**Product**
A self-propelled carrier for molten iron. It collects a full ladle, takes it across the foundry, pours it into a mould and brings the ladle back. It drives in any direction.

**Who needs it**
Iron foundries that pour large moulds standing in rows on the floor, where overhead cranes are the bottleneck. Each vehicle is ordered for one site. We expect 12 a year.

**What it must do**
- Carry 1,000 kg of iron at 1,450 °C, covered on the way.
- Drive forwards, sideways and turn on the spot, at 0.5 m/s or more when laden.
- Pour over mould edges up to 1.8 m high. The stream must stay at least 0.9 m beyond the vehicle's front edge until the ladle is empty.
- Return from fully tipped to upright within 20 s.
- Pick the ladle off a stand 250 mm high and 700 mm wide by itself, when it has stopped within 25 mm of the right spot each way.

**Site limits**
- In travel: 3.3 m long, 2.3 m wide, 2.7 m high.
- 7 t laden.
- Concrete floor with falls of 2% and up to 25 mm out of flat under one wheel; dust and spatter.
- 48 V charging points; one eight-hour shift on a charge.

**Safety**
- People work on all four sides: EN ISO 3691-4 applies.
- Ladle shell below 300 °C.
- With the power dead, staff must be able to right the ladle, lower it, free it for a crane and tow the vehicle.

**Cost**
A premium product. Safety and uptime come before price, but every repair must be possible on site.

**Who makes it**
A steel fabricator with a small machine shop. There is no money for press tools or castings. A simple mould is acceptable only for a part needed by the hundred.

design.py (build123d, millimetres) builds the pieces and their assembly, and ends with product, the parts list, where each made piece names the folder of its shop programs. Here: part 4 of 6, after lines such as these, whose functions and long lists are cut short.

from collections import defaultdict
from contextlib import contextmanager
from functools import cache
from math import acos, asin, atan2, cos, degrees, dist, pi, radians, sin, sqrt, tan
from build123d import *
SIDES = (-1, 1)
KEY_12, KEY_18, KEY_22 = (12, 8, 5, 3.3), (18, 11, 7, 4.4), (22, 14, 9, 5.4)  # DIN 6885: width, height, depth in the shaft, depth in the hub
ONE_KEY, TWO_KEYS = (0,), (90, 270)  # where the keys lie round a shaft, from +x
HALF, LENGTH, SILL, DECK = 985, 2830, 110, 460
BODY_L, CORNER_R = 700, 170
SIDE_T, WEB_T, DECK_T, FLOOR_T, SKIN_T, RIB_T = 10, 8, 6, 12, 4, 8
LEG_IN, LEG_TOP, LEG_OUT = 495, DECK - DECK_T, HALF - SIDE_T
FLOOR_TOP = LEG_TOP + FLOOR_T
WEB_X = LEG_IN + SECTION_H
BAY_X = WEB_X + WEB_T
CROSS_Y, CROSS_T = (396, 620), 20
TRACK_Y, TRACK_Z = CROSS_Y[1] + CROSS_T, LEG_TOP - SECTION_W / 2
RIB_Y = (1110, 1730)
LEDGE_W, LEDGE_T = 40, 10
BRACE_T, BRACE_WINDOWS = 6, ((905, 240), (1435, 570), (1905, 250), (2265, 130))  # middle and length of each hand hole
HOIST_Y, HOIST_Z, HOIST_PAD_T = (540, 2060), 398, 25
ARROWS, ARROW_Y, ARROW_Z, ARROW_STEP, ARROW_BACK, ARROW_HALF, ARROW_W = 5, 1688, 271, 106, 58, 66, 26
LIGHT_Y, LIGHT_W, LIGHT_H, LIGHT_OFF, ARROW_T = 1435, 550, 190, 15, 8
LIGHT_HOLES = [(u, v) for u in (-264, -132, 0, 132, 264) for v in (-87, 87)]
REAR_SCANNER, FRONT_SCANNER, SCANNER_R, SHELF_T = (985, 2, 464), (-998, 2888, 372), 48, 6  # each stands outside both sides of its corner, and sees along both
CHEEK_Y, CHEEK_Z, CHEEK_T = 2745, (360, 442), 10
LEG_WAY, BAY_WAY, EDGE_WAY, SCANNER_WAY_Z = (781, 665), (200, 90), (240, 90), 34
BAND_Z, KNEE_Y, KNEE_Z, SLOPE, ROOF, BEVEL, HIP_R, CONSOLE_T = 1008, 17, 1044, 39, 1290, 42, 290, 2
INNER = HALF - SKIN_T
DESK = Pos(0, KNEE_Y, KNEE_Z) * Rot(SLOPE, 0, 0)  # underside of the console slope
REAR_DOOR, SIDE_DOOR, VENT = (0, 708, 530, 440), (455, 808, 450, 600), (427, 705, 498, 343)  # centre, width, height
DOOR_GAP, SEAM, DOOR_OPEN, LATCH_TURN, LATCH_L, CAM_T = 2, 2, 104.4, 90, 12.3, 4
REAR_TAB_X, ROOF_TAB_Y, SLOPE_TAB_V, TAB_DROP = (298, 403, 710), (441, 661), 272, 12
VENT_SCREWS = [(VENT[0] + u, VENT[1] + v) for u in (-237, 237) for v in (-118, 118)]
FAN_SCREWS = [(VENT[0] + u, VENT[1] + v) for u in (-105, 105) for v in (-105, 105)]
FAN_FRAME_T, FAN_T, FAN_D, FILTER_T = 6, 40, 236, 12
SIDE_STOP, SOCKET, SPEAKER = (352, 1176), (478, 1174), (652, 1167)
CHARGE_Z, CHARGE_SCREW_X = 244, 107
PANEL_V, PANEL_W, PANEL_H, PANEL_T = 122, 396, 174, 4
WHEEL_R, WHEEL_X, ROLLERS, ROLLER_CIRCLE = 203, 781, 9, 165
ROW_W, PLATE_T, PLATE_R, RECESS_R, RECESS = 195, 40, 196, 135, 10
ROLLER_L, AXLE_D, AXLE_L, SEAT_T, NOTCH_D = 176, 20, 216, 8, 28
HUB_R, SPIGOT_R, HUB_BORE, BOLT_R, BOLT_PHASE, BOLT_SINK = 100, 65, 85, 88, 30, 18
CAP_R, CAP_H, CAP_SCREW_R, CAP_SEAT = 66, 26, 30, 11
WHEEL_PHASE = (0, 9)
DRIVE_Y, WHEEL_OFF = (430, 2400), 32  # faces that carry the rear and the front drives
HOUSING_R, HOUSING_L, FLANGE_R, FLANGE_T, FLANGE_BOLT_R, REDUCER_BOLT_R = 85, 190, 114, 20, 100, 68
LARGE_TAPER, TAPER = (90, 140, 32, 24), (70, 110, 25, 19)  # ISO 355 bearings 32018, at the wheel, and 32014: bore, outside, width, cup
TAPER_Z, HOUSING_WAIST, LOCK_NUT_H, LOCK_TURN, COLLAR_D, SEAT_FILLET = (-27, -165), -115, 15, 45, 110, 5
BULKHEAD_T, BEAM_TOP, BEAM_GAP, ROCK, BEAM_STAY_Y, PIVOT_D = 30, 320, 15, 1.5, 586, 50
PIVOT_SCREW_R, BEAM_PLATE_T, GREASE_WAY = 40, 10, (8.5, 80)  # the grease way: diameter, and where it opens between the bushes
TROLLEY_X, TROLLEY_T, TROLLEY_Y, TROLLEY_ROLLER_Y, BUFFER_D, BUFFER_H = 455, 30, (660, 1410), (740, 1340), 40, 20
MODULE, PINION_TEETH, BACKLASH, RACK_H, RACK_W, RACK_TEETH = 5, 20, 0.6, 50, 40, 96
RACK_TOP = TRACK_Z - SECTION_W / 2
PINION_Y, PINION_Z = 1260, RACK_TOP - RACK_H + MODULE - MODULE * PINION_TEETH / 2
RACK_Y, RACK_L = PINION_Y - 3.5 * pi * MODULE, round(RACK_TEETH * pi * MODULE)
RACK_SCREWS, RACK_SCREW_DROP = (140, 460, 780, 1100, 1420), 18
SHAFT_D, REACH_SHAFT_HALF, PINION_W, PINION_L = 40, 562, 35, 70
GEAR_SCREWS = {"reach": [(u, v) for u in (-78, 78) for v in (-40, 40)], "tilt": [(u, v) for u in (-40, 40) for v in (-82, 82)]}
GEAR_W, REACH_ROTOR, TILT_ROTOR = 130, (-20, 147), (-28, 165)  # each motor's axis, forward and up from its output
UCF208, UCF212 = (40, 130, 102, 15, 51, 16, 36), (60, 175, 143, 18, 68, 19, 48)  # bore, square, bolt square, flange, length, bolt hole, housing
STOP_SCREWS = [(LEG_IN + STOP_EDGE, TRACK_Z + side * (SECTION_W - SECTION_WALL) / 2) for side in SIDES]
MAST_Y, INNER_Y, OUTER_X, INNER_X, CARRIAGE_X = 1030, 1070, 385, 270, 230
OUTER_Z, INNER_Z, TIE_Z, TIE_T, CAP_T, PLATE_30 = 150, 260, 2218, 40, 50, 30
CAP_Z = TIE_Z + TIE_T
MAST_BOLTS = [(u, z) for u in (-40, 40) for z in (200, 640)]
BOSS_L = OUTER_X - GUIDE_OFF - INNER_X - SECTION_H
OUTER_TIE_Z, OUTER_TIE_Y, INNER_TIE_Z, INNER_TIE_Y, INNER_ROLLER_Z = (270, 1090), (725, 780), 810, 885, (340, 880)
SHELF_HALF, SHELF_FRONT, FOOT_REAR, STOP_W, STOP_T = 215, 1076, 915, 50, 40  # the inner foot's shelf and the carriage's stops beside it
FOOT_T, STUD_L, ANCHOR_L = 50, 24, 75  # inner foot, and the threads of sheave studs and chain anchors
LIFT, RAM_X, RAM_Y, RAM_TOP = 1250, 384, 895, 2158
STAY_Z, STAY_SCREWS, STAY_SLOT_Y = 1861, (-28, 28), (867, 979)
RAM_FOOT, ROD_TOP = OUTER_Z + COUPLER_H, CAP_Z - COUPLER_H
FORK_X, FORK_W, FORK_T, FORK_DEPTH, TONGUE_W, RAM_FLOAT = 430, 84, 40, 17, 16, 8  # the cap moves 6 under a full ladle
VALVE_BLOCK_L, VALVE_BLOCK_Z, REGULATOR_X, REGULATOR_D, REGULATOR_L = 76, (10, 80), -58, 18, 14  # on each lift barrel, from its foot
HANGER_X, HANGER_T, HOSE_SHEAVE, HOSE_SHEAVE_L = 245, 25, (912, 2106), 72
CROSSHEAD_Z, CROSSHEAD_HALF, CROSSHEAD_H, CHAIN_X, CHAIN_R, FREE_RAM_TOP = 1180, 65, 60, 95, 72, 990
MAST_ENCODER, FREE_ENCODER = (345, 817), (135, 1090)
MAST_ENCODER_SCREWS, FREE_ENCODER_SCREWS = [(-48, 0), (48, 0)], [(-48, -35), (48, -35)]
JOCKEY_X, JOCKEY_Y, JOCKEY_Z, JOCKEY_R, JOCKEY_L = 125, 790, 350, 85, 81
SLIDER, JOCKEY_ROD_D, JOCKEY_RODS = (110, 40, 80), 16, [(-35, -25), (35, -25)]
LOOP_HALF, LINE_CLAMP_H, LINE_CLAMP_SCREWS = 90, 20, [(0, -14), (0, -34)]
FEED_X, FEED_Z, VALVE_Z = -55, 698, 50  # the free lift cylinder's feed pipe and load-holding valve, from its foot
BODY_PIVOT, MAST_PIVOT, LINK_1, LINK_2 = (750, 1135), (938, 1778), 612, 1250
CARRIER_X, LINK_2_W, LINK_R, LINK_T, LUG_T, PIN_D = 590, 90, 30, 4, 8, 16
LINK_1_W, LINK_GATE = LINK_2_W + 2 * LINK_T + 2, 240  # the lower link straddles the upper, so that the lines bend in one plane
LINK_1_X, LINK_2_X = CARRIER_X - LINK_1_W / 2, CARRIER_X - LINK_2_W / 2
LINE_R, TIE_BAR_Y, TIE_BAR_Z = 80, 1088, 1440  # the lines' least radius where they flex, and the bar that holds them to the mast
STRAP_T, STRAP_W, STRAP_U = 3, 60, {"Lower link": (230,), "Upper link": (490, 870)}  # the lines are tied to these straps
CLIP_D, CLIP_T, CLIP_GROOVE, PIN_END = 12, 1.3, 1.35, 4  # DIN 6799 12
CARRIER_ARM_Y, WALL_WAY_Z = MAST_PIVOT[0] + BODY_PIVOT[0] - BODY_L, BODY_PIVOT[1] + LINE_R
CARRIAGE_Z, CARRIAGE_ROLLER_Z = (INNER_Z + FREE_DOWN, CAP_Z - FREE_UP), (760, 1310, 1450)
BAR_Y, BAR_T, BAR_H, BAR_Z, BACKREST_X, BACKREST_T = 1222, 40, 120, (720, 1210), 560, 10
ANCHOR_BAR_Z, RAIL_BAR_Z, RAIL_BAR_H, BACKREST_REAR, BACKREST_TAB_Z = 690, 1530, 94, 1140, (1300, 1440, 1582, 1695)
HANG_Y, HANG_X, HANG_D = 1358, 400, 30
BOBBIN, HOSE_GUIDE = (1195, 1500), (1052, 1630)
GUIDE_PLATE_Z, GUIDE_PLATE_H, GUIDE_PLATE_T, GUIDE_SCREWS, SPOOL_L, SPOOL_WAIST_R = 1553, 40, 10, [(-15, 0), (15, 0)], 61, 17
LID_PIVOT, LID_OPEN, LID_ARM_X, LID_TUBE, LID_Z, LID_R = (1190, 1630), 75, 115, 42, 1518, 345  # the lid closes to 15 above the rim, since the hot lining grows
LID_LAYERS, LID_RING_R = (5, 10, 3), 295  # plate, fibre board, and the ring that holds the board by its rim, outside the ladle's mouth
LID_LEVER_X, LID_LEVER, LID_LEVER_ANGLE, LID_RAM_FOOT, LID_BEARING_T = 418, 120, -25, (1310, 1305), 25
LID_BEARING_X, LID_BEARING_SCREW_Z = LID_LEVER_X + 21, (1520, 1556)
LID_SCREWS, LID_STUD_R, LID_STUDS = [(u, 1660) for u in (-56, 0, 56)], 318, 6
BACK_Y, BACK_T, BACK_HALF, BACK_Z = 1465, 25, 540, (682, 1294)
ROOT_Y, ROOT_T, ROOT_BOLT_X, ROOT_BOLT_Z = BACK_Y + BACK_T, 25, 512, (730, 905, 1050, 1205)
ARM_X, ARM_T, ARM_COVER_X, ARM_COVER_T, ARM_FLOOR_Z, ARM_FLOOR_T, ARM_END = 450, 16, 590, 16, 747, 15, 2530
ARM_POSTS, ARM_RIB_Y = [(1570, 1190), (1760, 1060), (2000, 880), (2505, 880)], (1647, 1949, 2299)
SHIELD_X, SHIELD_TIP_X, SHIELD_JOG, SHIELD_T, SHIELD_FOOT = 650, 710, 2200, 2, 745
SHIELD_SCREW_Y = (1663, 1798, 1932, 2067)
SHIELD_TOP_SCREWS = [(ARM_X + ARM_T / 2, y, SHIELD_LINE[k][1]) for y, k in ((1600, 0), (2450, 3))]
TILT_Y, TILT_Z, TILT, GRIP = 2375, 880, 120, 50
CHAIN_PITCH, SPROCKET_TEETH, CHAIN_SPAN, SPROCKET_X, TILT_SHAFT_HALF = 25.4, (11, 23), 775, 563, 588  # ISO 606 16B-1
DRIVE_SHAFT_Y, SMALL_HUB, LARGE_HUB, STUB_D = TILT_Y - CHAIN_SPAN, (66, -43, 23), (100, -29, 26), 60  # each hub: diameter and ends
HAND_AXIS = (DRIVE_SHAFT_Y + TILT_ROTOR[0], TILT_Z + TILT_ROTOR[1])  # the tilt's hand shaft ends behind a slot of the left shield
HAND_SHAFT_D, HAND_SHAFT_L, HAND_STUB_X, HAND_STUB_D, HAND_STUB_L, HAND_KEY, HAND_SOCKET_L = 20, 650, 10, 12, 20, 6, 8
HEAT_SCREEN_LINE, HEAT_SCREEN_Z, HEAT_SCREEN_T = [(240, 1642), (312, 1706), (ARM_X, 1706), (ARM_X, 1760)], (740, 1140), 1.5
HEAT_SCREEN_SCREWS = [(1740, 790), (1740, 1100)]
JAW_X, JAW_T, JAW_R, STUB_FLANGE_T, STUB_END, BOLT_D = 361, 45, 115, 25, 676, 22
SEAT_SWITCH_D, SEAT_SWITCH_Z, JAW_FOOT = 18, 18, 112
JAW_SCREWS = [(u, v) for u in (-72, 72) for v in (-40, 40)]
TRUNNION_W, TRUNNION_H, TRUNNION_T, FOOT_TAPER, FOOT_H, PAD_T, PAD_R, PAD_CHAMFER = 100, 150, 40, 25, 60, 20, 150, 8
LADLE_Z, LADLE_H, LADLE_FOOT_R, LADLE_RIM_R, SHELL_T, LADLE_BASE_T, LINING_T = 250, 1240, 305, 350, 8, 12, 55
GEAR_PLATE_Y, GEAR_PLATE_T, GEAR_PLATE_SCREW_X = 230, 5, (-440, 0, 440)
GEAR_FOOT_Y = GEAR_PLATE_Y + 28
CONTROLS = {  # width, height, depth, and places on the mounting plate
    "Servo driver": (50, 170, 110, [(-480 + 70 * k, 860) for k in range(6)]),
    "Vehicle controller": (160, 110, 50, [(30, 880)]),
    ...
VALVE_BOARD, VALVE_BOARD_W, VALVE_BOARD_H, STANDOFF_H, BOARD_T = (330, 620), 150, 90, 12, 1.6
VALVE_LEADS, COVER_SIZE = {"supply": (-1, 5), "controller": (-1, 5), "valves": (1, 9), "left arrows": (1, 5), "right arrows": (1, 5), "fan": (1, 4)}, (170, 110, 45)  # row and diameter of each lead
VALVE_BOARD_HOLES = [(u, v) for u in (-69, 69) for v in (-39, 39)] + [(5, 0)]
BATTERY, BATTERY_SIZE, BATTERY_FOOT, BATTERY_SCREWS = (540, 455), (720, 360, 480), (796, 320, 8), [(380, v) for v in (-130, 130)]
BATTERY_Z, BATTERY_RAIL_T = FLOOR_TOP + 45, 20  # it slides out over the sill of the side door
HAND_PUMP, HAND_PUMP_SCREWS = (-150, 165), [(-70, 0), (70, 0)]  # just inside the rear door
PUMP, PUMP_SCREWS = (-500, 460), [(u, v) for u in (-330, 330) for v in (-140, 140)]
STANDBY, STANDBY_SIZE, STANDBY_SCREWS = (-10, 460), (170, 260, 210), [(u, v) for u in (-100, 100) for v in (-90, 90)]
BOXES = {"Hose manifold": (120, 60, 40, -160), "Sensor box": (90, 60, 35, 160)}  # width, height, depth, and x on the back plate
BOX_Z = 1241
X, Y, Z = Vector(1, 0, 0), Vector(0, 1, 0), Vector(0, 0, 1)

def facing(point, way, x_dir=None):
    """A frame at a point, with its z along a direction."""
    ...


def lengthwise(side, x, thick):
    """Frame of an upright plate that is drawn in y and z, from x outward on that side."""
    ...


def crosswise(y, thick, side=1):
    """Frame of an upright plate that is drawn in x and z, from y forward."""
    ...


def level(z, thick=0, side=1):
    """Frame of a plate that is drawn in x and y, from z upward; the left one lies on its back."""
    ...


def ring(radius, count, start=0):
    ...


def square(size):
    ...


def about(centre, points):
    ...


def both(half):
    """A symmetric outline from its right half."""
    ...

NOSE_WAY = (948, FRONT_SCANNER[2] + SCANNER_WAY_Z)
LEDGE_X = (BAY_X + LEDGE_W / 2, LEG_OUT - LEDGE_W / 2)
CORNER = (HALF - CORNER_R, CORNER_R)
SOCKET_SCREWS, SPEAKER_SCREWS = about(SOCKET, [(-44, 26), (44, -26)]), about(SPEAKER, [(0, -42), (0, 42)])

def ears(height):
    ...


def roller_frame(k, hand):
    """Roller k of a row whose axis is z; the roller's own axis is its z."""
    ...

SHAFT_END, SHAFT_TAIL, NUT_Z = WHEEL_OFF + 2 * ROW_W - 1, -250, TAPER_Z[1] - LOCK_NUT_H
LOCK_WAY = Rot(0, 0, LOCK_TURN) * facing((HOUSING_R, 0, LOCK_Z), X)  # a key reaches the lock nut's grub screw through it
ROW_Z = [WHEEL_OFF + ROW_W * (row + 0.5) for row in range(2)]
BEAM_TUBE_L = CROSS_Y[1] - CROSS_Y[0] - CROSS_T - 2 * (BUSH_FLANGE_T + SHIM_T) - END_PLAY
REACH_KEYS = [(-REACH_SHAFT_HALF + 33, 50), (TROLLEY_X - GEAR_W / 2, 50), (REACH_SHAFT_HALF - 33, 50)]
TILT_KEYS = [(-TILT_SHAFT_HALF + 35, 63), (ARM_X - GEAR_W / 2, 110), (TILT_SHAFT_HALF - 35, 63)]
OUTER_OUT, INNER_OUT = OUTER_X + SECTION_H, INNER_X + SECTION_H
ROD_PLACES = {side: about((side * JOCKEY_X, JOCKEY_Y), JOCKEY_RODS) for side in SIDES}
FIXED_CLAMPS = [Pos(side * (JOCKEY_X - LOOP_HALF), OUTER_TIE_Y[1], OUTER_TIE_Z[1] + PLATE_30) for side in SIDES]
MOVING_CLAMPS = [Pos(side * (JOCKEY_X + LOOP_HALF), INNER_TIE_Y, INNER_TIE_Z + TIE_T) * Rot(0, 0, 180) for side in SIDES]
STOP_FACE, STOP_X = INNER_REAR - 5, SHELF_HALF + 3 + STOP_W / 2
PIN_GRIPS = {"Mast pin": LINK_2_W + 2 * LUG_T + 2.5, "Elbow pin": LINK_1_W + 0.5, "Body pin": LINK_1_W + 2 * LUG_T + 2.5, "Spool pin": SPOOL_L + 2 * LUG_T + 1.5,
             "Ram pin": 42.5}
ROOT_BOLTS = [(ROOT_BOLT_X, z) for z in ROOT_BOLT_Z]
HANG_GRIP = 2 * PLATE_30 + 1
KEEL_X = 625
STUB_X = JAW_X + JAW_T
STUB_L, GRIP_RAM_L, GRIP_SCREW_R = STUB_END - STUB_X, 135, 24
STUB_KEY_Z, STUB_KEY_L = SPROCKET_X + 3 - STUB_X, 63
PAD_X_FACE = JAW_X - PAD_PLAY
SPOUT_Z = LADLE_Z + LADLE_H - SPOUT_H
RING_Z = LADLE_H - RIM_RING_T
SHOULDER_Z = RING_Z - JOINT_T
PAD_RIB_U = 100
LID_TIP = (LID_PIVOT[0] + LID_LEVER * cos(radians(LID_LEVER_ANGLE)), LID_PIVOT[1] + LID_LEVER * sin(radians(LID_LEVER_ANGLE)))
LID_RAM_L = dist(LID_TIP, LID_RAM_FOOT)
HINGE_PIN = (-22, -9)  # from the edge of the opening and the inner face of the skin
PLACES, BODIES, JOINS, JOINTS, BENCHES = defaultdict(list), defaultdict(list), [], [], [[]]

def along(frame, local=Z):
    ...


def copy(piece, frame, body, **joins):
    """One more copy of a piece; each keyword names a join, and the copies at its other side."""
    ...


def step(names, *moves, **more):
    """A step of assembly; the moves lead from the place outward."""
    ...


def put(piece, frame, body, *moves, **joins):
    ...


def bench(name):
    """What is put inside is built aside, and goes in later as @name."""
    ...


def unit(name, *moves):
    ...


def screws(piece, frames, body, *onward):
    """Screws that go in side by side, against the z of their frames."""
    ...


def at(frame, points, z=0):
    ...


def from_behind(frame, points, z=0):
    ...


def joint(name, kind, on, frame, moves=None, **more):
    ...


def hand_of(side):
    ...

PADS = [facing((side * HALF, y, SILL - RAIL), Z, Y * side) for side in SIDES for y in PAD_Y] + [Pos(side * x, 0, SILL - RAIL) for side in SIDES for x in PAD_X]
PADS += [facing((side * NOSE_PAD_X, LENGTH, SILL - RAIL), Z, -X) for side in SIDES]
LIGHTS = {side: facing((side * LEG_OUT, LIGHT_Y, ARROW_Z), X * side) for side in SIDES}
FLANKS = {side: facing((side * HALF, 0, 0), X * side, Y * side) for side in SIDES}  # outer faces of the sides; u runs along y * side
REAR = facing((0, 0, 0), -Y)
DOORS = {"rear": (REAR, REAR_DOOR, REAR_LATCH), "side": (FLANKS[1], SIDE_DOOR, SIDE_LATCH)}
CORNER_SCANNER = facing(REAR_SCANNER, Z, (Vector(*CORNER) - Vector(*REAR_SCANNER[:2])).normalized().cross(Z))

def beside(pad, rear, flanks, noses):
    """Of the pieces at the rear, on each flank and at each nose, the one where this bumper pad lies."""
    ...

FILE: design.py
def weld_chassis():
    c = "chassis"
    crosses = [put("Cross plate", crosswise(CROSS_Y[0], CROSS_T), c)]
    webs = {s: put("Leg web", lengthwise(s, WEB_X, WEB_T), c, X * s * 50, weld=crosses) for s in SIDES}
    put("Cross plate", crosswise(CROSS_Y[1], CROSS_T), c, Z * 400, weld=webs.values())
    belly = put("Belly plate", level(SILL), c, -Z * 50, weld=[*webs.values(), *crosses])
    sides = {}
    for s in SIDES:
        out = X * s * 500
        put("Reach track", facing((s * WEB_X, TRACK_Y, TRACK_Z), Y, -Z * s), c, Z * 200, weld=[webs[s], "Cross plate-2"])
        frame = [put("Bulkhead", crosswise(DRIVE_Y[1] - BULKHEAD_T, BULKHEAD_T, s), c, out, weld=webs[s])]
        frame += [put("Leg floor", level(SILL, DECK_T, s), c, out, weld=[webs[s], frame[0]])]
        frame += [put("Leg rib", crosswise(y, RIB_T, s), c, out, weld=[webs[s], frame[1]]) for y in RIB_Y]
        with unit(f"{hand_of(s)} leg side", out):
            sides[s] = put("Leg side", lengthwise(s, LEG_OUT, SIDE_T), c, weld=frame)
            for y in HOIST_Y:
                put("Hoist pad", lengthwise(s, LEG_OUT - HOIST_PAD_T, HOIST_PAD_T) * Pos(y, HOIST_Z), c, -X * s * 50, weld=sides[s])
            step([copy("Weld bush", f, c, weld=sides[s]) for f in from_behind(LIGHTS[s], LIGHT_HOLES)], -X * s * 30)
        put("Leg nose", crosswise(LENGTH - DECK_T, DECK_T, s), c, Y * 50, weld=[webs[s], sides[s]])
        ledges = [put("Ledge", Pos(s * x, 0, LEG_TOP - LEDGE_T), c, Z * 50, weld=wall) for x, wall in zip(LEDGE_X, (webs[s], sides[s]))]
        put("Leg brace", level(LEG_TOP - BRACE_T, BRACE_T, s), c, Z * 50, weld=[*ledges, frame[0], *frame[2:]])
    floor = put("Body floor", level(LEG_TOP), c, Z * 50, weld=[*webs.values(), *sides.values(), *crosses])
    for _, y in about(BATTERY, BATTERY_SCREWS):
        put("Battery rail", crosswise(y - BATTERY_RAIL_T / 2, BATTERY_RAIL_T), c, Z * 50, weld=floor)
    with unit("rear skin", -Y * 250):
        skin = put("Rear skin", Location(), c, weld=[*sides.values(), *webs.values(), belly, floor])
        step([copy("Weld boss", f, c, weld=skin) for f in from_behind(REAR, [(s * CHARGE_SCREW_X, CHARGE_Z) for s in SIDES], -SKIN_T)], Y * 30)
    panels = {s: put(f"{hand_of(s).title()} panel", lengthwise(s, INNER, SKIN_T), c, X * s * 50, weld=[sides[s], skin]) for s in SIDES}
    put("Fan frame", lengthwise(-1, INNER - FAN_FRAME_T, FAN_FRAME_T), c, X * 50, weld=panels[-1])
    for (name, (frame, (u, v, width, height), _)), wall, place in zip(DOORS.items(), (skin, panels[1]), (crosswise(0, SKIN_T), lengthwise(1, INNER, SKIN_T))):
        door, levels = f"{name} door", [v + s * height / 3 for s in SIDES]
        step([copy("Door stop", f, c, weld=wall) for f in at(frame, [(u + width / 2, z) for z in levels], -2 * SKIN_T)], -along(frame) * 40)
        necks = [step([copy("Hinge leaf", f, c, weld=wall), copy("Hinge neck", f, door)], -along(frame) * 60)[1] for f in at(frame, [(u - width / 2, z) for z in levels], -SKIN_T)]
        put(door.capitalize(), place, door, along(frame) * 50, weld=necks)
        joint(door, "hinge", c, frame * facing((u - width / 2 + HINGE_PIN[0], v, HINGE_PIN[1] - SKIN_T), -Y), range=[0, DOOR_OPEN], after={f"{name} latch": LATCH_TURN})
    wall = put("Front wall", crosswise(BODY_L - SKIN_T, SKIN_T), c, Y * 50, weld=[floor, *panels.values()])
    for s in SIDES:
        for x in (LINK_1_X - 1 - LUG_T, LINK_1_X + LINK_1_W + 1):
            put("Pivot lug", lengthwise(s, x, LUG_T) * Pos(BODY_L, BODY_PIVOT[1]), c, Y * 50, weld=wall)
    for pad in PADS:
        put("Bumper pad", pad, c, -Z * 40, weld=beside(pad, belly, sides.values(), webs.values()))
    put("Corner shelf", CORNER_SCANNER * Pos(0, 0, -SHELF_T), c, along(CORNER_SCANNER, -Y) * 60, weld=skin)
    cheek = put("Scanner cheek", lengthwise(-1, HALF, CHEEK_T), c, -X * 50, weld=sides[-1])
    put("Nose shelf", Pos(FRONT_SCANNER) * Pos(0, 0, -SHELF_T), c, Y * 50, weld=[sides[-1], cheek, "Leg nose-1"])
    outward = along(CORNER_SCANNER, -Y)
    for piece, frame, holder in (*[("Floor grommet", Pos(*place, FLOOR_TOP), floor) for place in both([LEG_WAY]) + [BAY_WAY]],
                                 *[("Wall grommet", facing((s * CARRIER_X, BODY_L - SKIN_T, WALL_WAY_Z), -Y), wall) for s in SIDES],
                                 ("Grommet", facing((*EDGE_WAY, SILL), -Z), belly), ("Grommet", facing((-NOSE_WAY[0], LENGTH - DECK_T, NOSE_WAY[1]), -Y), "Leg nose-1"),
                                 ("Grommet", facing(Vector(*CORNER, REAR_SCANNER[2] + SCANNER_WAY_Z) + outward * CORNER_R, outward), skin)):
        put(piece, frame, c, along(frame) * 20, press=holder)


def fit_beam():
    b = "beam"
    with unit("beam", -Z * 300):
        face = put("Beam face", crosswise(DRIVE_Y[0], BULKHEAD_T), b)
        plates = [put("Beam plate", level(z), b, Y * 50, weld=face) for z in (BEAM_TOP - BEAM_PLATE_T, 2 * WHEEL_R - BEAM_TOP)]
        stay = put("Beam stay", crosswise(BEAM_STAY_Y, CROSS_T), b, Y * 50, weld=plates)
        middle = facing((0, (CROSS_Y[0] + CROSS_T + CROSS_Y[1]) / 2, WHEEL_R), Y)
        tube = put("Beam tube", middle * Pos(0, 0, -BEAM_TUBE_L / 2), b, Y * 250, weld=[face, stay])
        for end in (middle, middle * Rot(180, 0, 0)):
            put("Beam bush", end * Pos(0, 0, BEAM_TUBE_L / 2), b, along(end) * 70, press=tube)
    step([copy("Beam shim", facing((0, y, WHEEL_R), way), "chassis") for y, way in ((CROSS_Y[0] + CROSS_T, Y), (CROSS_Y[1], -Y))], -Z * 150)
    head = facing((0, TRACK_Y, WHEEL_R), Y, -X)
    put("Beam pin", head, "chassis", Y * 300)
    screws("Cap screw M8x25", at(head, ring(PIVOT_SCREW_R, 3, 90), 10), "chassis")
    put("Grease nipple", head * Pos(0, 0, 10), "chassis", Y * 30)
    joint("rock", "hinge", "chassis", middle, b, range=[-ROCK, ROCK], holds_by="load")  # the floor holds it, through both rear wheels


def build_roller(frame, wheel):
    name = f"roller {len(PLACES['Roller core']) + 1}"
    with bench(name):
        core = put("Roller core", frame, name)
        put("Roller tread", frame, name, along(frame) * (ROLLER_L + 20), overmould=core)
        for end in (frame, frame * Rot(180, 0, 0)):
            put("Needle bearing", end * Pos(0, 0, ROLLER_L / 2), name, along(end) * 40, press=core)
        put("Roller axle", frame, wheel, along(frame) * (AXLE_L + 20))
    joint(name, "hinge", wheel, frame)
    return "@" + name


def build_row(frame, hand, wheel, kinds):
    """Kinds: its plate toward the drive, and the one toward the cap."""
    put("Wheel hub", frame, wheel)
    row = frame * Rot(0, 0, -BOLT_PHASE * hand)
    for face, kind in zip((row * Rot(180, 0, 0), row), kinds):
        put(f"{hand_of(hand).title()} {kind} plate", face, wheel, along(face) * 60)
        screws("Cap screw M12x35", at(face, ring(BOLT_R, ROLLERS, BOLT_PHASE * hand), ROW_W / 2 - RECESS - BOLT_SINK), wheel)
    for k in range(ROLLERS):
        roller = row * roller_frame(k, hand)
        step([build_roller(roller, wheel)], along(roller, X) * 80)
        for end in (roller, roller * Rot(180, 0, 0)):
            screws("Cap screw M10x20", [end * Pos(0, 0, AXLE_L / 2 + SEAT_T)], wheel)


WHEELS, TYRES = {}, []


def fit_wheel(end, side):
    wheel, carrier = f"{('rear', 'front')[end]} {hand_of(side)} wheel", ("beam", "chassis")[end]
    out = Y * (2 * end - 1)
    frame = facing((side * WHEEL_X, DRIVE_Y[end], WHEEL_R), out, X * side)
    rotor = frame * Rot(0, 0, WHEEL_PHASE[end] * side)
    with unit(f"{wheel} drive", out * 1100):
        housing = put("Bearing housing", frame, carrier)
        cones = []
        for size, seat in (("Large taper", frame * Pos(0, 0, TAPER_Z[0])), ("Taper", frame * Pos(0, 0, TAPER_Z[1] + TAPER[2]) * Rot(180, 0, 0))):
            cones += step([copy(f"{size} cup", seat, carrier, press=housing), copy(f"{size} cone", seat, wheel)], along(seat) * 70)[1:]
        put("Shaft seal", frame * Pos(0, 0, FLANGE_T - 12), carrier, out * 30, press=housing)
        shaft = put("Wheel shaft", rotor, wheel, out * 320, press=cones)
        put("Lock nut", frame * Pos(0, 0, NUT_Z), wheel, -out * 110)
        screws("Set screw M8x10", [frame * LOCK_WAY * Pos(0, 0, -1)], carrier)
        put("Key 12", rotor * Pos(SHAFT_D / 2 - KEY_12[2], 0, SHAFT_TAIL + 32), wheel, along(rotor, X) * 20)
        step([copy("Key 22", rotor * Pos(HUB_BORE / 2 - KEY_22[2], 0, z), wheel) for z in ROW_Z], along(rotor, X) * 20)
        back = frame * Pos(0, 0, -HOUSING_L)
        motor = step([copy("Wheel motor", back * Rot(0, 0, 0 if along(frame, Y).Z > 0 else 180), carrier), copy("Wheel motor output", rotor * Pos(0, 0, -HOUSING_L), wheel, press=shaft)], -out * 90)
        for seat in from_behind(back, ring(REDUCER_BOLT_R, 4), -14):
            screws("Cap screw M10x35", [seat], carrier, (seat.position - back.position + out * 14).normalized() * 80)
    screws("Cap screw M12x45", at(frame, ring(FLANGE_BOLT_R, 8, 22.5), FLANGE_T), carrier)
    first = len(PLACES["Roller tread"])
    for k, (z, kinds) in enumerate(zip(ROW_Z, (("wheel", "inner"), ("inner", "wheel")))):
        with unit(f"{wheel} row {k + 1}", out * 480):
            build_row(rotor * Pos(0, 0, z), side, wheel, kinds)
    face = rotor * Pos(0, 0, WHEEL_OFF + 2 * ROW_W)
    put("Hub cap", face, wheel, out * 40)
    screws("Cap screw M10x30", at(face, ring(CAP_SCREW_R, 4, 45), CAP_SEAT), wheel)
    joint(wheel, "hinge", carrier, facing((frame * Pos(0, 0, WHEEL_OFF + ROW_W)).position, Y))
    WHEELS[wheel] = motor
    TYRES.append([wheel, *[f"Roller tread-{first + k + 1}" for k in range(2 * ROLLERS)]])


def fit_legs():
    c = "chassis"
    for s in SIDES:
        put("Rack", facing((s * (WEB_X - RACK_W / 2), RACK_Y, RACK_TOP), Z, Y), c, -X * s * 100)
        screws("Cap screw M10x35", [facing((s * BAY_X, RACK_Y + u, RACK_TOP - RACK_SCREW_DROP), X * s) for u in RACK_SCREWS], c, X * s * 100, Z * 300)
        lift_out = (-X * s * 110, Z * 320)
        lens = put("Arrow lens", LIGHTS[s] * Pos(0, 0, -4), c, *lift_out, glue=f"Leg side-{SIDES.index(s) + 1}")
        step([copy("Arrow", lengthwise(s, LEG_OUT, ARROW_T) * Pos(-k * ARROW_STEP, 0), c, glue=lens) for k in range(ARROWS)], X * s * 80)
        put("Arrow board", LIGHTS[s] * Pos(0, 0, -LIGHT_OFF - BOARD_T), c, *lift_out)
        screws("Cap screw M4x10", from_behind(LIGHTS[s], LIGHT_HOLES, -LIGHT_OFF - BOARD_T), c, *lift_out)


def stud_roller(kind, frame, body, **joins):
    """A sheave on its screwed stud, or a guide roller on its welded one, whose travel is the frame's y."""
    name = f"{kind.lower()} {len(PLACES[kind + ' stud']) + 1}"
    step([copy(kind + " stud", frame, body, **joins), copy(kind, frame, name)], along(frame) * 40)
    joint(name, "hinge", body, frame * Pos(0, 0, 30))


def flange_bearing(size, frame, body, shaft, screw, travel=60, *onward):
    sizes = {208: UCF208, 212: UCF212}[size]
    step([copy(f"Flange bearing {size}", frame, body), copy(f"Bearing insert {size}", frame, shaft)], along(frame) * travel)
    screws(screw, at(frame, square(sizes[2]), sizes[3]), body, *onward)


def set_screw(frame, shaft_r, z, body):
    """It bears on the shaft opposite the key."""
    screws("Set screw M8x10", [frame * facing((-shaft_r - 10, 0, z), -X)], body)


def keyed(frame, z, body, piece="Key 12", turns=ONE_KEY, floor=SHAFT_D / 2 - KEY_12[2]):
    for turn in turns:
        seat = frame * Rot(0, 0, turn) * Pos(floor, 0, z)
        put(piece, seat, body, along(seat, X) * 20)


def pinned(piece, frame, body, **joins):
    pin = put(piece, frame, body, along(frame) * (PIN_GRIPS[piece] + 15), **joins)
    step([copy("Clip", frame * Pos(0, 0, z), body, snap=pin) for z in (0.02, -PIN_GRIPS[piece] - CLIP_T - 0.02)], along(frame, -X) * 25)


def chain_anchors(y, z, thick, body):
    for s in SIDES:
        put("Chain anchor", Pos(s * CHAIN_X, y, z + thick), body, Z * (ANCHOR_L + 10))
        put("Nut M20", Pos(s * CHAIN_X, y, z) * Rot(180, 0, 0), body, -Z * 55)


def build_carriage():
    c = "carriage"
    upper = put("Upper bar", crosswise(BAR_Y, BAR_T) * Pos(0, BAR_Z[1]), c)
    plates = [put("Carriage plate", lengthwise(s, CARRIAGE_X, PLATE_30), c, -Y * 50, weld=upper) for s in SIDES]
    lower = put("Lower bar", crosswise(BAR_Y, BAR_T) * Pos(0, BAR_Z[0]), c, Y * 50, weld=plates)
    put("Anchor bar", level(ANCHOR_BAR_Z), c, -Y * 300, weld=[lower, *plates])
    cheeks = {s: put("Backrest side", lengthwise(s, BACKREST_X, BACKREST_T), c, X * s * 50, weld=upper) for s in SIDES}
    rail = put("Backrest rail", crosswise(BAR_Y, 12) * Pos(0, RAIL_BAR_Z), c, Y * 200, weld=cheeks.values())
    put("Ram lug", lengthwise(1, LID_LEVER_X, 20), c, Z * 50, weld=upper)
    for s in SIDES:
        for bar, z in zip((lower, upper), BAR_Z):
            put("Carriage lug", lengthwise(s, HANG_X, PLATE_30) * Pos(0, z), c, Y * 50, weld=bar)
        put("Bobbin lug", lengthwise(s, BACKREST_X - 72, 12), c, -Y * 50, weld=rail)
        for z in BACKREST_TAB_Z:
            put("Backrest tab", crosswise(BACKREST_REAR, BACKREST_T, s) * Pos(0, z), c, -Y * 50, weld=cheeks[s])
    for s, plate in zip(SIDES, plates):
        for z in CARRIAGE_ROLLER_Z:
            stud_roller("Guide roller", facing((s * (CARRIAGE_X + PLATE_30), INNER_Y, z), X * s), c, weld=plate)
    for s in SIDES:
        seat = facing((s * (BACKREST_X - 60), *BOBBIN), X * s)
        put("Hose bobbin", seat, c, X * s * 100)
        screws("Cap screw M10x60", [seat * Pos(0, 0, 50)], c)
    chain_anchors(MAST_Y + CHAIN_R, ANCHOR_BAR_Z, PLATE_30, c)


def wire_encoder(piece, place, pattern, z, body):
    put(piece, Pos(*place, z), body, Z * 40)
    screws("Cap screw M6x12", at(Pos(*place, z + 4), pattern), body)


def line_clamps(frames, body):
    step([copy("Line clamp", frame, body) for frame in frames], Z * 30)
    screws("Cap screw M6x30", [f for frame in frames for f in at(frame, LINE_CLAMP_SCREWS, LINE_CLAMP_H)], body)


def build_inner_mast():
    m = "inner mast"
    cap = put("Mast cap", level(CAP_Z), m)
    posts = [put("Inner upright", facing((s * INNER_OUT, INNER_Y, INNER_Z - FOOT_T), Z, Y * s), m, -Z * 50, weld=cap) for s in SIDES]
    put("Inner tie", level(INNER_TIE_Z), m, -Y * 150, weld=posts)
    put("Inner foot", level(INNER_Z - FOOT_T), m, -Y * 250, weld=posts)
    put("Hose guard", Location(), m, Y * 250, weld=cap)
    for s in SIDES:
        put("Sheave hanger", lengthwise(s, HANGER_X, HANGER_T), m, -Z * 50, weld=cap)
        for z in INNER_ROLLER_Z:
            with unit(f"{hand_of(s)} mast roller {z}", X * s * 50):
                seat = facing((s * INNER_OUT, MAST_Y, z), X * s)
                stud_roller("Guide roller", seat * Pos(0, 0, BOSS_L), m, weld=put("Roller boss", seat, m, weld=posts[SIDES.index(s)]))
    for s in SIDES:
        stud_roller("Sheave", facing((s * HANGER_X, *HOSE_SHEAVE), -X * s), m)
    chain_anchors(MAST_Y - CHAIN_R, INNER_TIE_Z, TIE_T, m)
    head, foot = Pos(0, MAST_Y, CROSSHEAD_Z), Pos(0, MAST_Y, INNER_Z)
    step([copy("Free lift barrel", foot, m), copy("Free lift rod", head * Pos(0, 0, -CROSSHEAD_H / 2), "crosshead")], Y * 250)
    screws("Cap screw M16x70", from_behind(level(INNER_Z - FOOT_T), [(0, MAST_Y)]), m)
    put("Pressure sensor", foot * facing((FEED_X, -25, VALVE_Z), -Y), m, -Y * 40)
    put("Free lift regulator", foot * facing((FEED_X - 15, 0, VALVE_Z), -X), m, -X * 40)
    with unit("carriage", -Z * 1600):
        build_carriage()
    stops = [facing((s * STOP_X, STOP_FACE, INNER_Z - FOOT_T / 2), Y) for s in SIDES]
    step([copy("Carriage stop", stop, m) for stop in stops], -Z * 70)
    screws("Cap screw M16x70", [stop * Pos(0, 0, STOP_T) for stop in stops], m)
    wire_encoder("Wire encoder", FREE_ENCODER, FREE_ENCODER_SCREWS, INNER_Z, m)
    with unit("hose guide", -Y * 300):
        plate = put("Guide plate", crosswise(BAR_Y - GUIDE_PLATE_T, GUIDE_PLATE_T) * Pos(0, GUIDE_PLATE_Z), "carriage")
        for s in SIDES:
            put("Guide cheek", lengthwise(s, SPOOL_L / 2 + 0.5, LUG_T), "carriage", -Y * 50, weld=plate)
        put("Guide spool", facing((-SPOOL_L / 2, *HOSE_GUIDE), X), "carriage", -Y * 70)
        pinned("Spool pin", facing((PIN_GRIPS["Spool pin"] / 2 - 0.25, *HOSE_GUIDE), X), "carriage")
    screws("Cap screw M10x20", at(facing((0, BAR_Y + 12, GUIDE_PLATE_Z), Y), GUIDE_SCREWS), "carriage")
    with unit("crosshead", -Y * 250):
        put("Crosshead", head, "crosshead")
        for s in SIDES:
            stud_roller("Chain sheave", head * facing((s * CROSSHEAD_HALF, 0, 0), X * s), "crosshead")
    screws("Cap screw M16x80", [head * Pos(0, 0, CROSSHEAD_H / 2)], "crosshead")


def build_outer_mast():
    t = "trolley"
    foot = put("Outer foot", level(OUTER_Z - PLATE_30), t)
    posts = {s: put("Outer upright", facing((s * OUTER_OUT, MAST_Y, OUTER_Z), Z, Y * s), t, Z * 50, weld=foot) for s in SIDES}
    for z in OUTER_TIE_Z:
        put("Outer tie", level(z), t, -Y * 50, weld=posts.values())
    tie = put("Top tie", level(TIE_Z), t, Z * 50, weld=posts.values())
    for s in SIDES:
        put("Mast ear", lengthwise(s, OUTER_OUT, 15), t, X * s * 120, weld=[posts[s], tie])
        put("Ram stay", lengthwise(s, OUTER_OUT, 12), t, X * s * 50, weld=posts[s])
        put("Tie bar", crosswise(TIE_BAR_Y - LUG_T, LUG_T, s), t, X * s * 50, weld=posts[s])
        arm = put("Carrier arm", crosswise(CARRIER_ARM_Y, 12, s), t, X * s * 50, weld=posts[s])
        for x in (LINK_2_X - 1 - LUG_T, LINK_2_X + LINK_2_W + 1):
            put("Pivot lug", lengthwise(s, x, LUG_T) * Pos(CARRIER_ARM_Y, MAST_PIVOT[1]) * Rot(0, 0, 180), t, -Y * 50, weld=arm)
    for s in SIDES:
        put("Ram fork", Pos(0, RAM_Y) * level(STAY_Z - FORK_T / 2, FORK_T, s), t, -X * s * 50)
        screws("Cap screw M10x30", [facing((s * (OUTER_OUT + 12), RAM_Y + u, STAY_Z), X * s) for u in STAY_SCREWS], t)
        with unit(f"{hand_of(s)} lift cylinder", -X * s * 150, Y * 400):
            base = facing((s * RAM_X, RAM_Y, RAM_FOOT), Z, X * s)
            step([copy("Lift barrel", base, t), copy("Lift rod", Pos(s * RAM_X, RAM_Y, ROD_TOP), "inner mast")])
            put("Lift regulator", base * Pos(REGULATOR_X, 0, VALVE_BLOCK_Z[1]), t, Z * 40)
            for z, way, body in ((OUTER_Z, Z, t), (CAP_Z, -Z, "inner mast")):
                step([copy(piece, facing((s * RAM_X, RAM_Y, z), way), body) for piece in ("Coupler socket", "Coupler ball")], -way * 40)
        screws("Cap screw M16x50", from_behind(level(OUTER_Z - PLATE_30), [(s * RAM_X, RAM_Y)]), t)
    wire_encoder("Long wire encoder", MAST_ENCODER, MAST_ENCODER_SCREWS, OUTER_TIE_Z[1] + PLATE_30, t)
    for s in SIDES:
        name, centre = f"{hand_of(s)} jockey", Pos(s * JOCKEY_X, JOCKEY_Y, JOCKEY_Z)
        with unit(name, -Y * 100):
            put("Jockey slider", centre, name)
            step([copy("Jockey rod", frame, t) for frame in at(level(OUTER_TIE_Z[0] + PLATE_30), ROD_PLACES[s])], Z * 120)
        screws("Cap screw M8x45", from_behind(level(OUTER_TIE_Z[0]), ROD_PLACES[s]), t)
        screws("Cap screw M8x45", at(level(OUTER_TIE_Z[1] + PLATE_30), ROD_PLACES[s]), t)
        stud_roller("Jockey wheel", centre * facing((0, 0, 0), Y), name)
        joint(name, "slide", t, centre * Pos(0, JOCKEY_RODS[0][1]), range=[0, LIFT / 2])
    line_clamps(FIXED_CLAMPS, t)
    with unit("inner mast", Z * 2150):
        build_inner_mast()
    screws("Countersunk screw M16x70", at(level(CAP_Z + CAP_T), [(s * RAM_X, RAM_Y) for s in SIDES]), "inner mast")
    line_clamps(MOVING_CLAMPS, "inner mast")


REACH_AXIS = facing((0, PINION_Y, PINION_Z), X, Z)


def fit_trolley():
    t, shaft = "trolley", "reach shaft"
    with unit("trolley", Y * 2300):
        ties = [put("Trolley tie", crosswise(TROLLEY_Y[0] + 30, CROSS_T), t)]
        sides = [put("Trolley side", lengthwise(s, TROLLEY_X, TROLLEY_T), t, X * s * 50, weld=ties) for s in SIDES]
        put("Trolley tie", crosswise(TROLLEY_Y[1] - 50, CROSS_T), t, Z * 330, weld=sides)
        face = TROLLEY_X + TROLLEY_T
        for s, side in zip(SIDES, sides):
            for y in TROLLEY_ROLLER_Y:
                stud_roller("Guide roller", facing((s * face, y, TRACK_Z), X * s, Z), t, weld=side)
        with unit("mast", Z * 650):
            build_outer_mast()
        for s in SIDES:
            screws("Cap screw M20x50", [facing((s * face, MAST_Y + u, z), X * s) for u, z in MAST_BOLTS], t)
            for y, way in zip(TROLLEY_Y, (-Y, Y)):
                put("Buffer", facing((s * (TROLLEY_X + TROLLEY_T / 2), y, TRACK_Z), way), t, way * 30)
        mount = facing((TROLLEY_X, PINION_Y, PINION_Z), X)
        step([copy("Reach motor", mount, t), copy("Reach motor output", REACH_AXIS * Pos(0, 0, TROLLEY_X), shaft)], -Z * 350)
        screws("Cap screw M12x50", at(mount, GEAR_SCREWS["reach"], TROLLEY_T), t)
        bearing = REACH_AXIS * Pos(0, 0, -TROLLEY_X)
        flange_bearing(208, bearing, t, shaft, "Cap screw M14x30", 60, X * 30, -Z * 250)
        with unit("reach shaft", X * 1150):
            put("Reach shaft", REACH_AXIS, shaft)
            keyed(REACH_AXIS, REACH_KEYS[1][0], shaft)
        set_screw(bearing, SHAFT_D / 2 - 0.02, UCF208[4] - 7.5, shaft)
        set_screw(REACH_AXIS, SHAFT_D / 2 - 0.02, TROLLEY_X - GEAR_W - 10, shaft)
        for z, _ in REACH_KEYS[::2]:
            keyed(REACH_AXIS, z, shaft)
    for s in SIDES:
        hub = facing((s * (REACH_SHAFT_HALF - PINION_W), PINION_Y, PINION_Z), X * s, Z)
        put("Pinion", hub, shaft, X * s * 200, Z * 350)
        set_screw(hub, SHAFT_D / 2 - 0.02, -18, shaft)
        put("Reach stop", crosswise(LENGTH, 15, s), "chassis", Y * 50)
        screws("Cap screw M10x35", [facing((s * x, LENGTH + 15, z), Y) for x, z in STOP_SCREWS], "chassis")


def elbow():
    span = dist(BODY_PIVOT, MAST_PIVOT)
    angle = atan2(MAST_PIVOT[1] - BODY_PIVOT[1], MAST_PIVOT[0] - BODY_PIVOT[0]) - acos((LINK_1 ** 2 + span ** 2 - LINK_2 ** 2) / (2 * LINK_1 * span))
    return BODY_PIVOT[0] + LINK_1 * cos(angle), BODY_PIVOT[1] + LINK_1 * sin(angle)


ELBOW = elbow()


def fit_line_carriers():
    for s in SIDES:
        lower, upper, links = f"{hand_of(s)} lower link", f"{hand_of(s)} upper link", {}
        for piece, body, pivot, x, width, pin, holder, way_out in (("Upper link", upper, MAST_PIVOT, LINK_2_X, LINK_2_W, "Mast pin", "trolley", (-Y * 70, X * s * 500)),
                                                                   ("Lower link", lower, BODY_PIVOT, LINK_1_X, LINK_1_W, "Body pin", "chassis", (Z * 1400,))):
            frame = facing((x if s > 0 else -x - width, *pivot), X, Vector(0, *ELBOW) - Vector(0, *pivot))
            with unit(body, *way_out):
                links[piece] = put(piece, frame, body)
                straps = [frame * facing((u, LINK_R, width / 2), Y, Z) for u in STRAP_U[piece]]
                step([copy("Link strap", strap, body, weld=links[piece]) for strap in straps], along(frame, Y) * 30)
            pinned(pin, facing((s * (x + width + 1 + LUG_T), *pivot), X * s), holder)
        pinned("Elbow pin", facing((s * (LINK_1_X + LINK_1_W), *ELBOW), X * s), lower, press=links["Lower link"])
        joint(lower, "hinge", "chassis", facing((s * CARRIER_X, *BODY_PIVOT), X))
        joint(upper, "hinge", lower, facing((s * CARRIER_X, *ELBOW), X))


DRIVE_AXIS = facing((0, DRIVE_SHAFT_Y, TILT_Z), X, Z)


def arm_axis(side, y, x):
    return facing((side * x, y, TILT_Z), X * side, Z)


def weld_arm(s):
    c = "carriage"
    root = put("Arm root", crosswise(ROOT_Y, ROOT_T, s), c)
    plate = put("Arm plate", lengthwise(s, ARM_X, ARM_T), c, Y * 50, weld=root)
    floor = put("Arm floor", level(ARM_FLOOR_Z, ARM_FLOOR_T, s), c, X * s * 250, weld=[root, plate])
    for y in ARM_RIB_Y:
        put("Arm rib", crosswise(y - 6, 12, s), c, -Z * 70, weld=[plate, floor])
    put("Arm keel", lengthwise(s, KEEL_X, 12), c, -Z * 70, weld=floor)
    for y, z in ARM_POSTS:
        put("Arm post", facing((s * (ARM_X + ARM_T), y, z), X * s), c, X * s * 50, weld=plate)

def fit_attachment():
    c, shaft = "carriage", "tilt shaft"
    with unit("attachment", Y * 1800):
        back = put("Back plate", crosswise(BACK_Y, BACK_T), c)
        for s in SIDES:
            put("Hanger cheek", lengthwise(s, HANG_X + PLATE_30 + 1, PLATE_30), c, -Y * 50, weld=back)
        for piece, (_, height, _, x) in BOXES.items():
            put(piece, facing((x, BACK_Y, BOX_Z), -Y), c, -Y * 50)
            screws("Cap screw M5x12", at(facing((x, BACK_Y, BOX_Z), -Y), ears(height), 3), c)
        for s in SIDES:
            with unit(f"{hand_of(s)} arm", Y * 50):
                weld_arm(s)
            screws("Cap screw M20x50", [facing((s * x, BACK_Y, z), -Y) for x, z in ROOT_BOLTS], c)
        mount = facing((ARM_X, DRIVE_SHAFT_Y, TILT_Z), X)
        step([copy("Tilt motor", mount, c), copy("Tilt motor output", DRIVE_AXIS * Pos(0, 0, ARM_X), shaft)], Z * 600)
        screws("Cap screw M12x35", at(mount, GEAR_SCREWS["tilt"], ARM_T), c)
        with unit("tilt shaft", X * 1200):
            put("Tilt shaft", DRIVE_AXIS, shaft)
            keyed(DRIVE_AXIS, TILT_KEYS[1][0], shaft, "Long key 12", TWO_KEYS)
        set_screw(DRIVE_AXIS, SHAFT_D / 2 - 0.02, ARM_X - GEAR_W - 10, shaft)
        for s, (key_z, _) in zip(SIDES, TILT_KEYS[::2]):
            out, face = X * s, ARM_X + ARM_T
            flange_bearing(208, arm_axis(s, DRIVE_SHAFT_Y, face), c, shaft, "Cap screw M14x30", 200)
            set_screw(arm_axis(s, DRIVE_SHAFT_Y, face), SHAFT_D / 2 - 0.02, UCF208[4] - 7.5, shaft)
            keyed(DRIVE_AXIS, key_z, shaft, "Sprocket key", TWO_KEYS)
            put("Small sprocket", arm_axis(s, DRIVE_SHAFT_Y, SPROCKET_X), shaft, out * 150)
            set_screw(arm_axis(s, DRIVE_SHAFT_Y, SPROCKET_X), SHAFT_D / 2 - 0.02, SMALL_HUB[1] + 7, shaft)
            flange_bearing(212, arm_axis(s, TILT_Y, face), c, "cradles", "Cap screw M16x35")
            stub = arm_axis(s, TILT_Y, STUB_X)
            with unit(f"{hand_of(s)} cradle", -out * 300):
                put("Stub flange", stub, "cradles", -out * 50, weld=put("Stub shaft", stub, "cradles"))
                put("Cradle", stub * Pos(0, 0, -JAW_T), "cradles", -out * 50)
                screws("Cap screw M12x50", at(stub, [(v, u) for u, v in JAW_SCREWS], STUB_FLANGE_T), "cradles")
                put("Seat switch", stub * facing((-JAW_FOOT, 0, SEAT_SWITCH_Z - JAW_T), -X), "cradles", -Z * 60)
            set_screw(arm_axis(s, TILT_Y, face), STUB_D / 2 - 0.01, UCF212[4] - 7.5, "cradles")
            wheel = arm_axis(s, TILT_Y, SPROCKET_X)
            keyed(stub, STUB_KEY_Z, "cradles", "Short key 18", TWO_KEYS, STUB_D / 2 - KEY_18[2])
            put("Large sprocket", wheel, "cradles", out * 200)
            set_screw(wheel, STUB_D / 2 - 0.01, LARGE_HUB[1] + 7, "cradles")
            step([copy("Tilt chain", facing((s * SPROCKET_X, DRIVE_SHAFT_Y, TILT_Z), X), c)], in_place="wound")
            put("Arm cover", lengthwise(s, ARM_COVER_X, ARM_COVER_T), c, out * 150)
            screws("Cap screw M12x30", [facing((s * (ARM_COVER_X + ARM_COVER_T), y, z), out) for y, z in ARM_POSTS], c)
            flange_bearing(212, arm_axis(s, TILT_Y, ARM_COVER_X + ARM_COVER_T), c, "cradles", "Cap screw M16x35", 130)
            set_screw(arm_axis(s, TILT_Y, ARM_COVER_X + ARM_COVER_T), STUB_D / 2 - 0.01, UCF212[4] - 7.5, "cradles")
        hand = facing((HAND_STUB_X, *HAND_AXIS), -X, Z)
        put("Hand shaft", hand, c, -X * (HAND_SHAFT_L + 20))
        screws("Set screw M5x6", [hand * facing((HAND_STUB_D / 2 - 1.5 + 6, 0, HAND_STUB_L / 2), X)], c)
        put("Heat screen", Location(), c, Z * 560)
        for s in SIDES:
            screws("Button screw M6x10", [facing((s * (ARM_X - HEAT_SCREEN_T), y, z), -X * s) for y, z in HEAT_SCREEN_SCREWS], c)
    for s in SIDES:
        for z, x, way in ((BAR_Z[0], HANG_X + HANG_GRIP, X * s), (BAR_Z[1], HANG_X, -X * s)):
            head = facing((s * x, HANG_Y, z), way)
            put("Hanger pin", head, c, way * 110)
            put("Washer M20", head * Pos(0, 0, -HANG_GRIP - 3), c, -way * 40)
            put("Nut M20", head * Pos(0, 0, -HANG_GRIP - 3) * Rot(180, 0, 0), c, -way * 40)


def set_ladle():
    # The ladle is picked off a stand, 215 high or more, and set down again with the bolts drawn back; here it belongs to the cradles
    c, foot = "cradles", Pos(0, TILT_Y, 0)
    with unit("ladle", Z * 1100):
        base = put("Ladle base", foot * Pos(0, 0, LADLE_Z - LADLE_BASE_T), c)
        shells = {}
        for s in SIDES:
            shells[s] = put(f"{hand_of(s).title()} ladle shell", foot * Pos(0, 0, LADLE_Z) * Rot(0, 0, 0.01 - 90 * s), c, X * s * 50, weld=[base, *shells.values()])
        for s in SIDES:
            with unit(f"{hand_of(s)} trunnion", X * s * 50):
                pad = put("Trunnion pad", arm_axis(s, TILT_Y, PAD_X_FACE - PAD_T), c)
                put("Trunnion", arm_axis(s, TILT_Y, PAD_X_FACE), c, X * s * 50, weld=pad)
                for y in (PAD_RIB_U, -PAD_RIB_U - 8):
                    put("Pad rib", crosswise(TILT_Y + y, 8, s), c, -X * s * 50, weld=[pad, shells[s]])
        for u, v in ring(1, 4, 45):
            way = Vector(u, v)
            put("Ladle lug", foot * facing((0, 0, 0), way.cross(Z), way) * Pos(0, 0, -10), c, way * 50, weld=shells[1 if u > 0 else -1])
        put("Ladle lip", foot * Pos(0, 0, SPOUT_Z - 12), c, Y * 80, weld=shells.values())
        put("Ladle insulation", foot * Pos(0, 0, LADLE_Z), c, Z * (LADLE_H + 30))
        for piece in ("Safety lining", "Ladle lining"):  # each is poured in from above, and takes the shape of what lies behind it
            put(piece, foot * Pos(0, 0, LADLE_Z), c, Z * (LADLE_H + 30))
        put("Expansion joint", foot * Pos(0, 0, LADLE_Z + SHOULDER_Z), c, Z * 60)
        put("Rim ring", foot * Pos(0, 0, LADLE_Z + RING_Z), c, Z * 40, weld=shells.values())
    for s in SIDES:
        end, name = arm_axis(s, TILT_Y, STUB_END), f"{hand_of(s)} grip"
        step([copy("Grip barrel", end, c), copy("Grip bolt", end, name)], X * s * 360)
        screws("Cap screw M5x20", at(end, ring(GRIP_SCREW_R, 2, 90), 12), c)
        joint(name, "slide", c, arm_axis(s, TILT_Y, STUB_END - 90), range=[0, GRIP])
        with unit(f"{hand_of(s)} shield", X * s * 300):
            sheet = put(f"{hand_of(s).title()} shield", Location(), "carriage")
            put(f"{hand_of(s).title()} shield top", Location(), "carriage", -X * s * 80, weld=sheet)
        screws("Button screw M6x10", [facing((s * SHIELD_X, y, ARM_FLOOR_Z + ARM_FLOOR_T / 2), X * s) for y in SHIELD_SCREW_Y], "carriage")
        screws("Button screw M6x10", [Pos(s * x, y, z) for x, y, z in SHIELD_TOP_SCREWS], "carriage")


LID_RAM_X = LID_LEVER_X + 10
LID_RAM = facing((LID_RAM_X, *LID_RAM_FOOT), Vector(0, *LID_TIP) - Vector(0, *LID_RAM_FOOT), X)


def fit_lid():
    d, c = "lid", "carriage"
    with unit("lid", Z * 900):
        shaft = put("Lid shaft", facing((0, *LID_PIVOT), X), d)
        arms = []
        for s in SIDES:
            knuckle = put("Lid knuckle", lengthwise(s, LID_ARM_X - 25, 50) * Pos(*LID_PIVOT), d, X * s * 450, weld=shaft)
            put("Lid lever", lengthwise(s, LID_LEVER_X, 20) * Pos(*LID_PIVOT) * Rot(0, 0, LID_LEVER_ANGLE), d, X * s * 160, weld=shaft)
            arms += [put("Lid arm", facing((s * LID_ARM_X, LID_PIVOT[0] + 65, LID_PIVOT[1]), Y), d, Y * 50, weld=knuckle)]
        put("Lid hanger", crosswise(TILT_Y, 12), d, Y * 50, weld=arms)
        with unit("lid disc", -Z * 120):
            plate = put("Lid plate", Pos(0, TILT_Y, LID_Z), d)
            put("Lid lug", crosswise(TILT_Y - 8, 8), d, Z * 50, weld=plate)
            step([copy("Weld boss", f, d, weld=plate) for f in from_behind(Pos(0, TILT_Y, LID_Z), ring(LID_STUD_R, LID_STUDS))], -Z * 30)
            under = Pos(0, TILT_Y, LID_Z - sum(LID_LAYERS[1:]))
            put("Lid blanket", under * Pos(0, 0, LID_LAYERS[2]), d, -Z * 50)
            put("Lid shield", under, d, -Z * 50)
            screws("Button screw M8x12", from_behind(under, ring(LID_STUD_R, LID_STUDS)), d)
        screws("Cap screw M10x20", at(crosswise(TILT_Y - 8, 8), LID_SCREWS, 8), d)
        for s in SIDES:
            with unit(f"{hand_of(s)} lid bearing", X * s * 150):
                frame = lengthwise(s, LID_BEARING_X, LID_BEARING_T)
                put("Lid bush", frame * Pos(*LID_PIVOT), c, X * s * 40, press=put("Lid bearing", frame, c))
    screws("Cap screw M10x30", [facing((s * (LID_BEARING_X + LID_BEARING_T / 2), BAR_Y + 12, z), Y) for s in SIDES for z in LID_BEARING_SCREW_Z], c)
    step([copy("Lid barrel", LID_RAM, "lid barrel"), copy("Lid rod", LID_RAM * Pos(0, 0, LID_RAM_L), "lid rod")], Y * 100, Z * 300)
    pinned("Ram pin", facing((LID_RAM_X - 21, *LID_RAM_FOOT), -X), "lid barrel")
    pinned("Ram pin", facing((LID_RAM_X - 21, *LID_TIP), -X), "lid rod")


def panel_device(piece, frame, thick):
    step([copy(part, frame, "chassis") for part in [piece] + ["Stop collar"] * (piece == "Stop button")], along(frame) * 70)
    put("Ring nut", frame * Pos(0, 0, -thick - 6), "chassis", -along(frame) * 60)


def fit_equipment():
    c, plate = "chassis", facing((0, GEAR_PLATE_Y, 0), -Y)
    put("Battery", Pos(*BATTERY, BATTERY_Z), c, X * 32, Z * 900)
    screws("Cap screw M10x20", at(Pos(*BATTERY, BATTERY_Z + BATTERY_FOOT[2]), BATTERY_SCREWS), c)
    for piece, place, pattern, screw in (("Power pack", PUMP, PUMP_SCREWS, "Cap screw M10x20"), ("Hand pump", HAND_PUMP, HAND_PUMP_SCREWS, "Cap screw M8x16"),
                                         ("Standby supply", STANDBY, STANDBY_SCREWS, "Cap screw M8x16")):
        put(piece, Pos(*place, FLOOR_TOP), c, Z * 900)
        screws(screw, at(Pos(*place, FLOOR_TOP + 8), pattern), c)
    with unit("vent", -X * 120):
        back = lengthwise(-1, INNER, 0)
        vent = put("Vent panel", lengthwise(-1, INNER, SKIN_T), c)
        step([copy("Weld bush", f, c, weld=vent) for f in at(back, FAN_SCREWS)], X * 30)
        put("Filter mat", back * Pos(*VENT[:2]), c, X * 40)
        put("Fan", back * Pos(*VENT[:2], LIGHT_OFF), c, X * 40)
        screws("Cap screw M4x50", at(back, FAN_SCREWS, LIGHT_OFF + FAN_T), c)
    screws("Button screw M5x10", at(FLANKS[-1], [(-u, v) for u, v in VENT_SCREWS]), c)
    for s in SIDES:
        panel_device("Stop button", FLANKS[s] * Pos(s * SIDE_STOP[0], SIDE_STOP[1]), SKIN_T)
    put("Pendant socket", FLANKS[1] * Pos(*SOCKET), c, X * 60)
    screws("Button screw M4x8", at(FLANKS[1], SOCKET_SCREWS, 4), c)
    put("Speaker", from_behind(FLANKS[1], [SPEAKER], -SKIN_T)[0], c, -X * 50)
    screws("Button screw M4x8", from_behind(FLANKS[1], SPEAKER_SCREWS, -SKIN_T - 4), c)
    for name, (wall, _, place) in DOORS.items():
        frame, door, latch = wall * Pos(*place), f"{name} door", f"{name} latch"
        pair = step([copy("Latch", frame, door), copy("Latch handle", frame, latch)], along(frame) * 50)
        put("Ring nut", frame * Pos(0, 0, -SKIN_T - 6), door, -along(frame) * 40)
        put("Latch cam", frame, latch, -along(frame) * 40)
        screws("Button screw M6x10", from_behind(frame, [(0, 0)], -LATCH_L - CAM_T), latch)
        joint(latch, "hinge", door, frame, range=[0, LATCH_TURN], holds_by=pair)
    charge = REAR * Pos(0, CHARGE_Z)
    step([copy("Charge plate", charge, c), *[copy("Charge contact", charge * Pos(0, s * 36), c) for s in SIDES]], -Y * 50)
    screws("Cap screw M8x25", at(charge, [(s * CHARGE_SCREW_X, 0) for s in SIDES], 12), c)
    with unit("electrical panel", Z * 900):
        put("Mounting plate", Location(), c)
        for piece, (_, height, _, places) in CONTROLS.items():
            step([copy(piece, frame, c) for frame in at(plate, places)], -Y * 50)
            screws("Cap screw M5x8", [f for frame in at(plate, places) for f in at(frame, ears(height), 3)], c)
        board = plate * Pos(*VALVE_BOARD)
        step([copy("Standoff", frame, c) for frame in at(board, VALVE_BOARD_HOLES)], -Y * 30)
        put("Valve board", board * Pos(0, 0, STANDOFF_H), c, -Y * 30)
        screws("Cap screw M3x6", at(board, VALVE_BOARD_HOLES, STANDOFF_H + BOARD_T), c)
        put("Board cover", board, c, -Y * 60)
        screws("Cap screw M5x8", at(board, ears(COVER_SIZE[1]), 3), c)
    screws("Cap screw M8x16", [Pos(x, GEAR_FOOT_Y, FLOOR_TOP + GEAR_PLATE_T) for x in GEAR_PLATE_SCREW_X], c)


OPERATOR = DESK * Pos(0, PANEL_V, CONSOLE_T)


def weld_tab(piece, frame, rim):
    with unit(f"{piece.lower()} {len(PLACES[piece]) + 1}", -Z * 40):
        nut = frame * facing((-3, 0, -TAB_DROP), -X)
        put("Clinch nut M5", nut, "chassis", along(nut) * 10, press=put(piece, frame, "chassis", weld=rim))
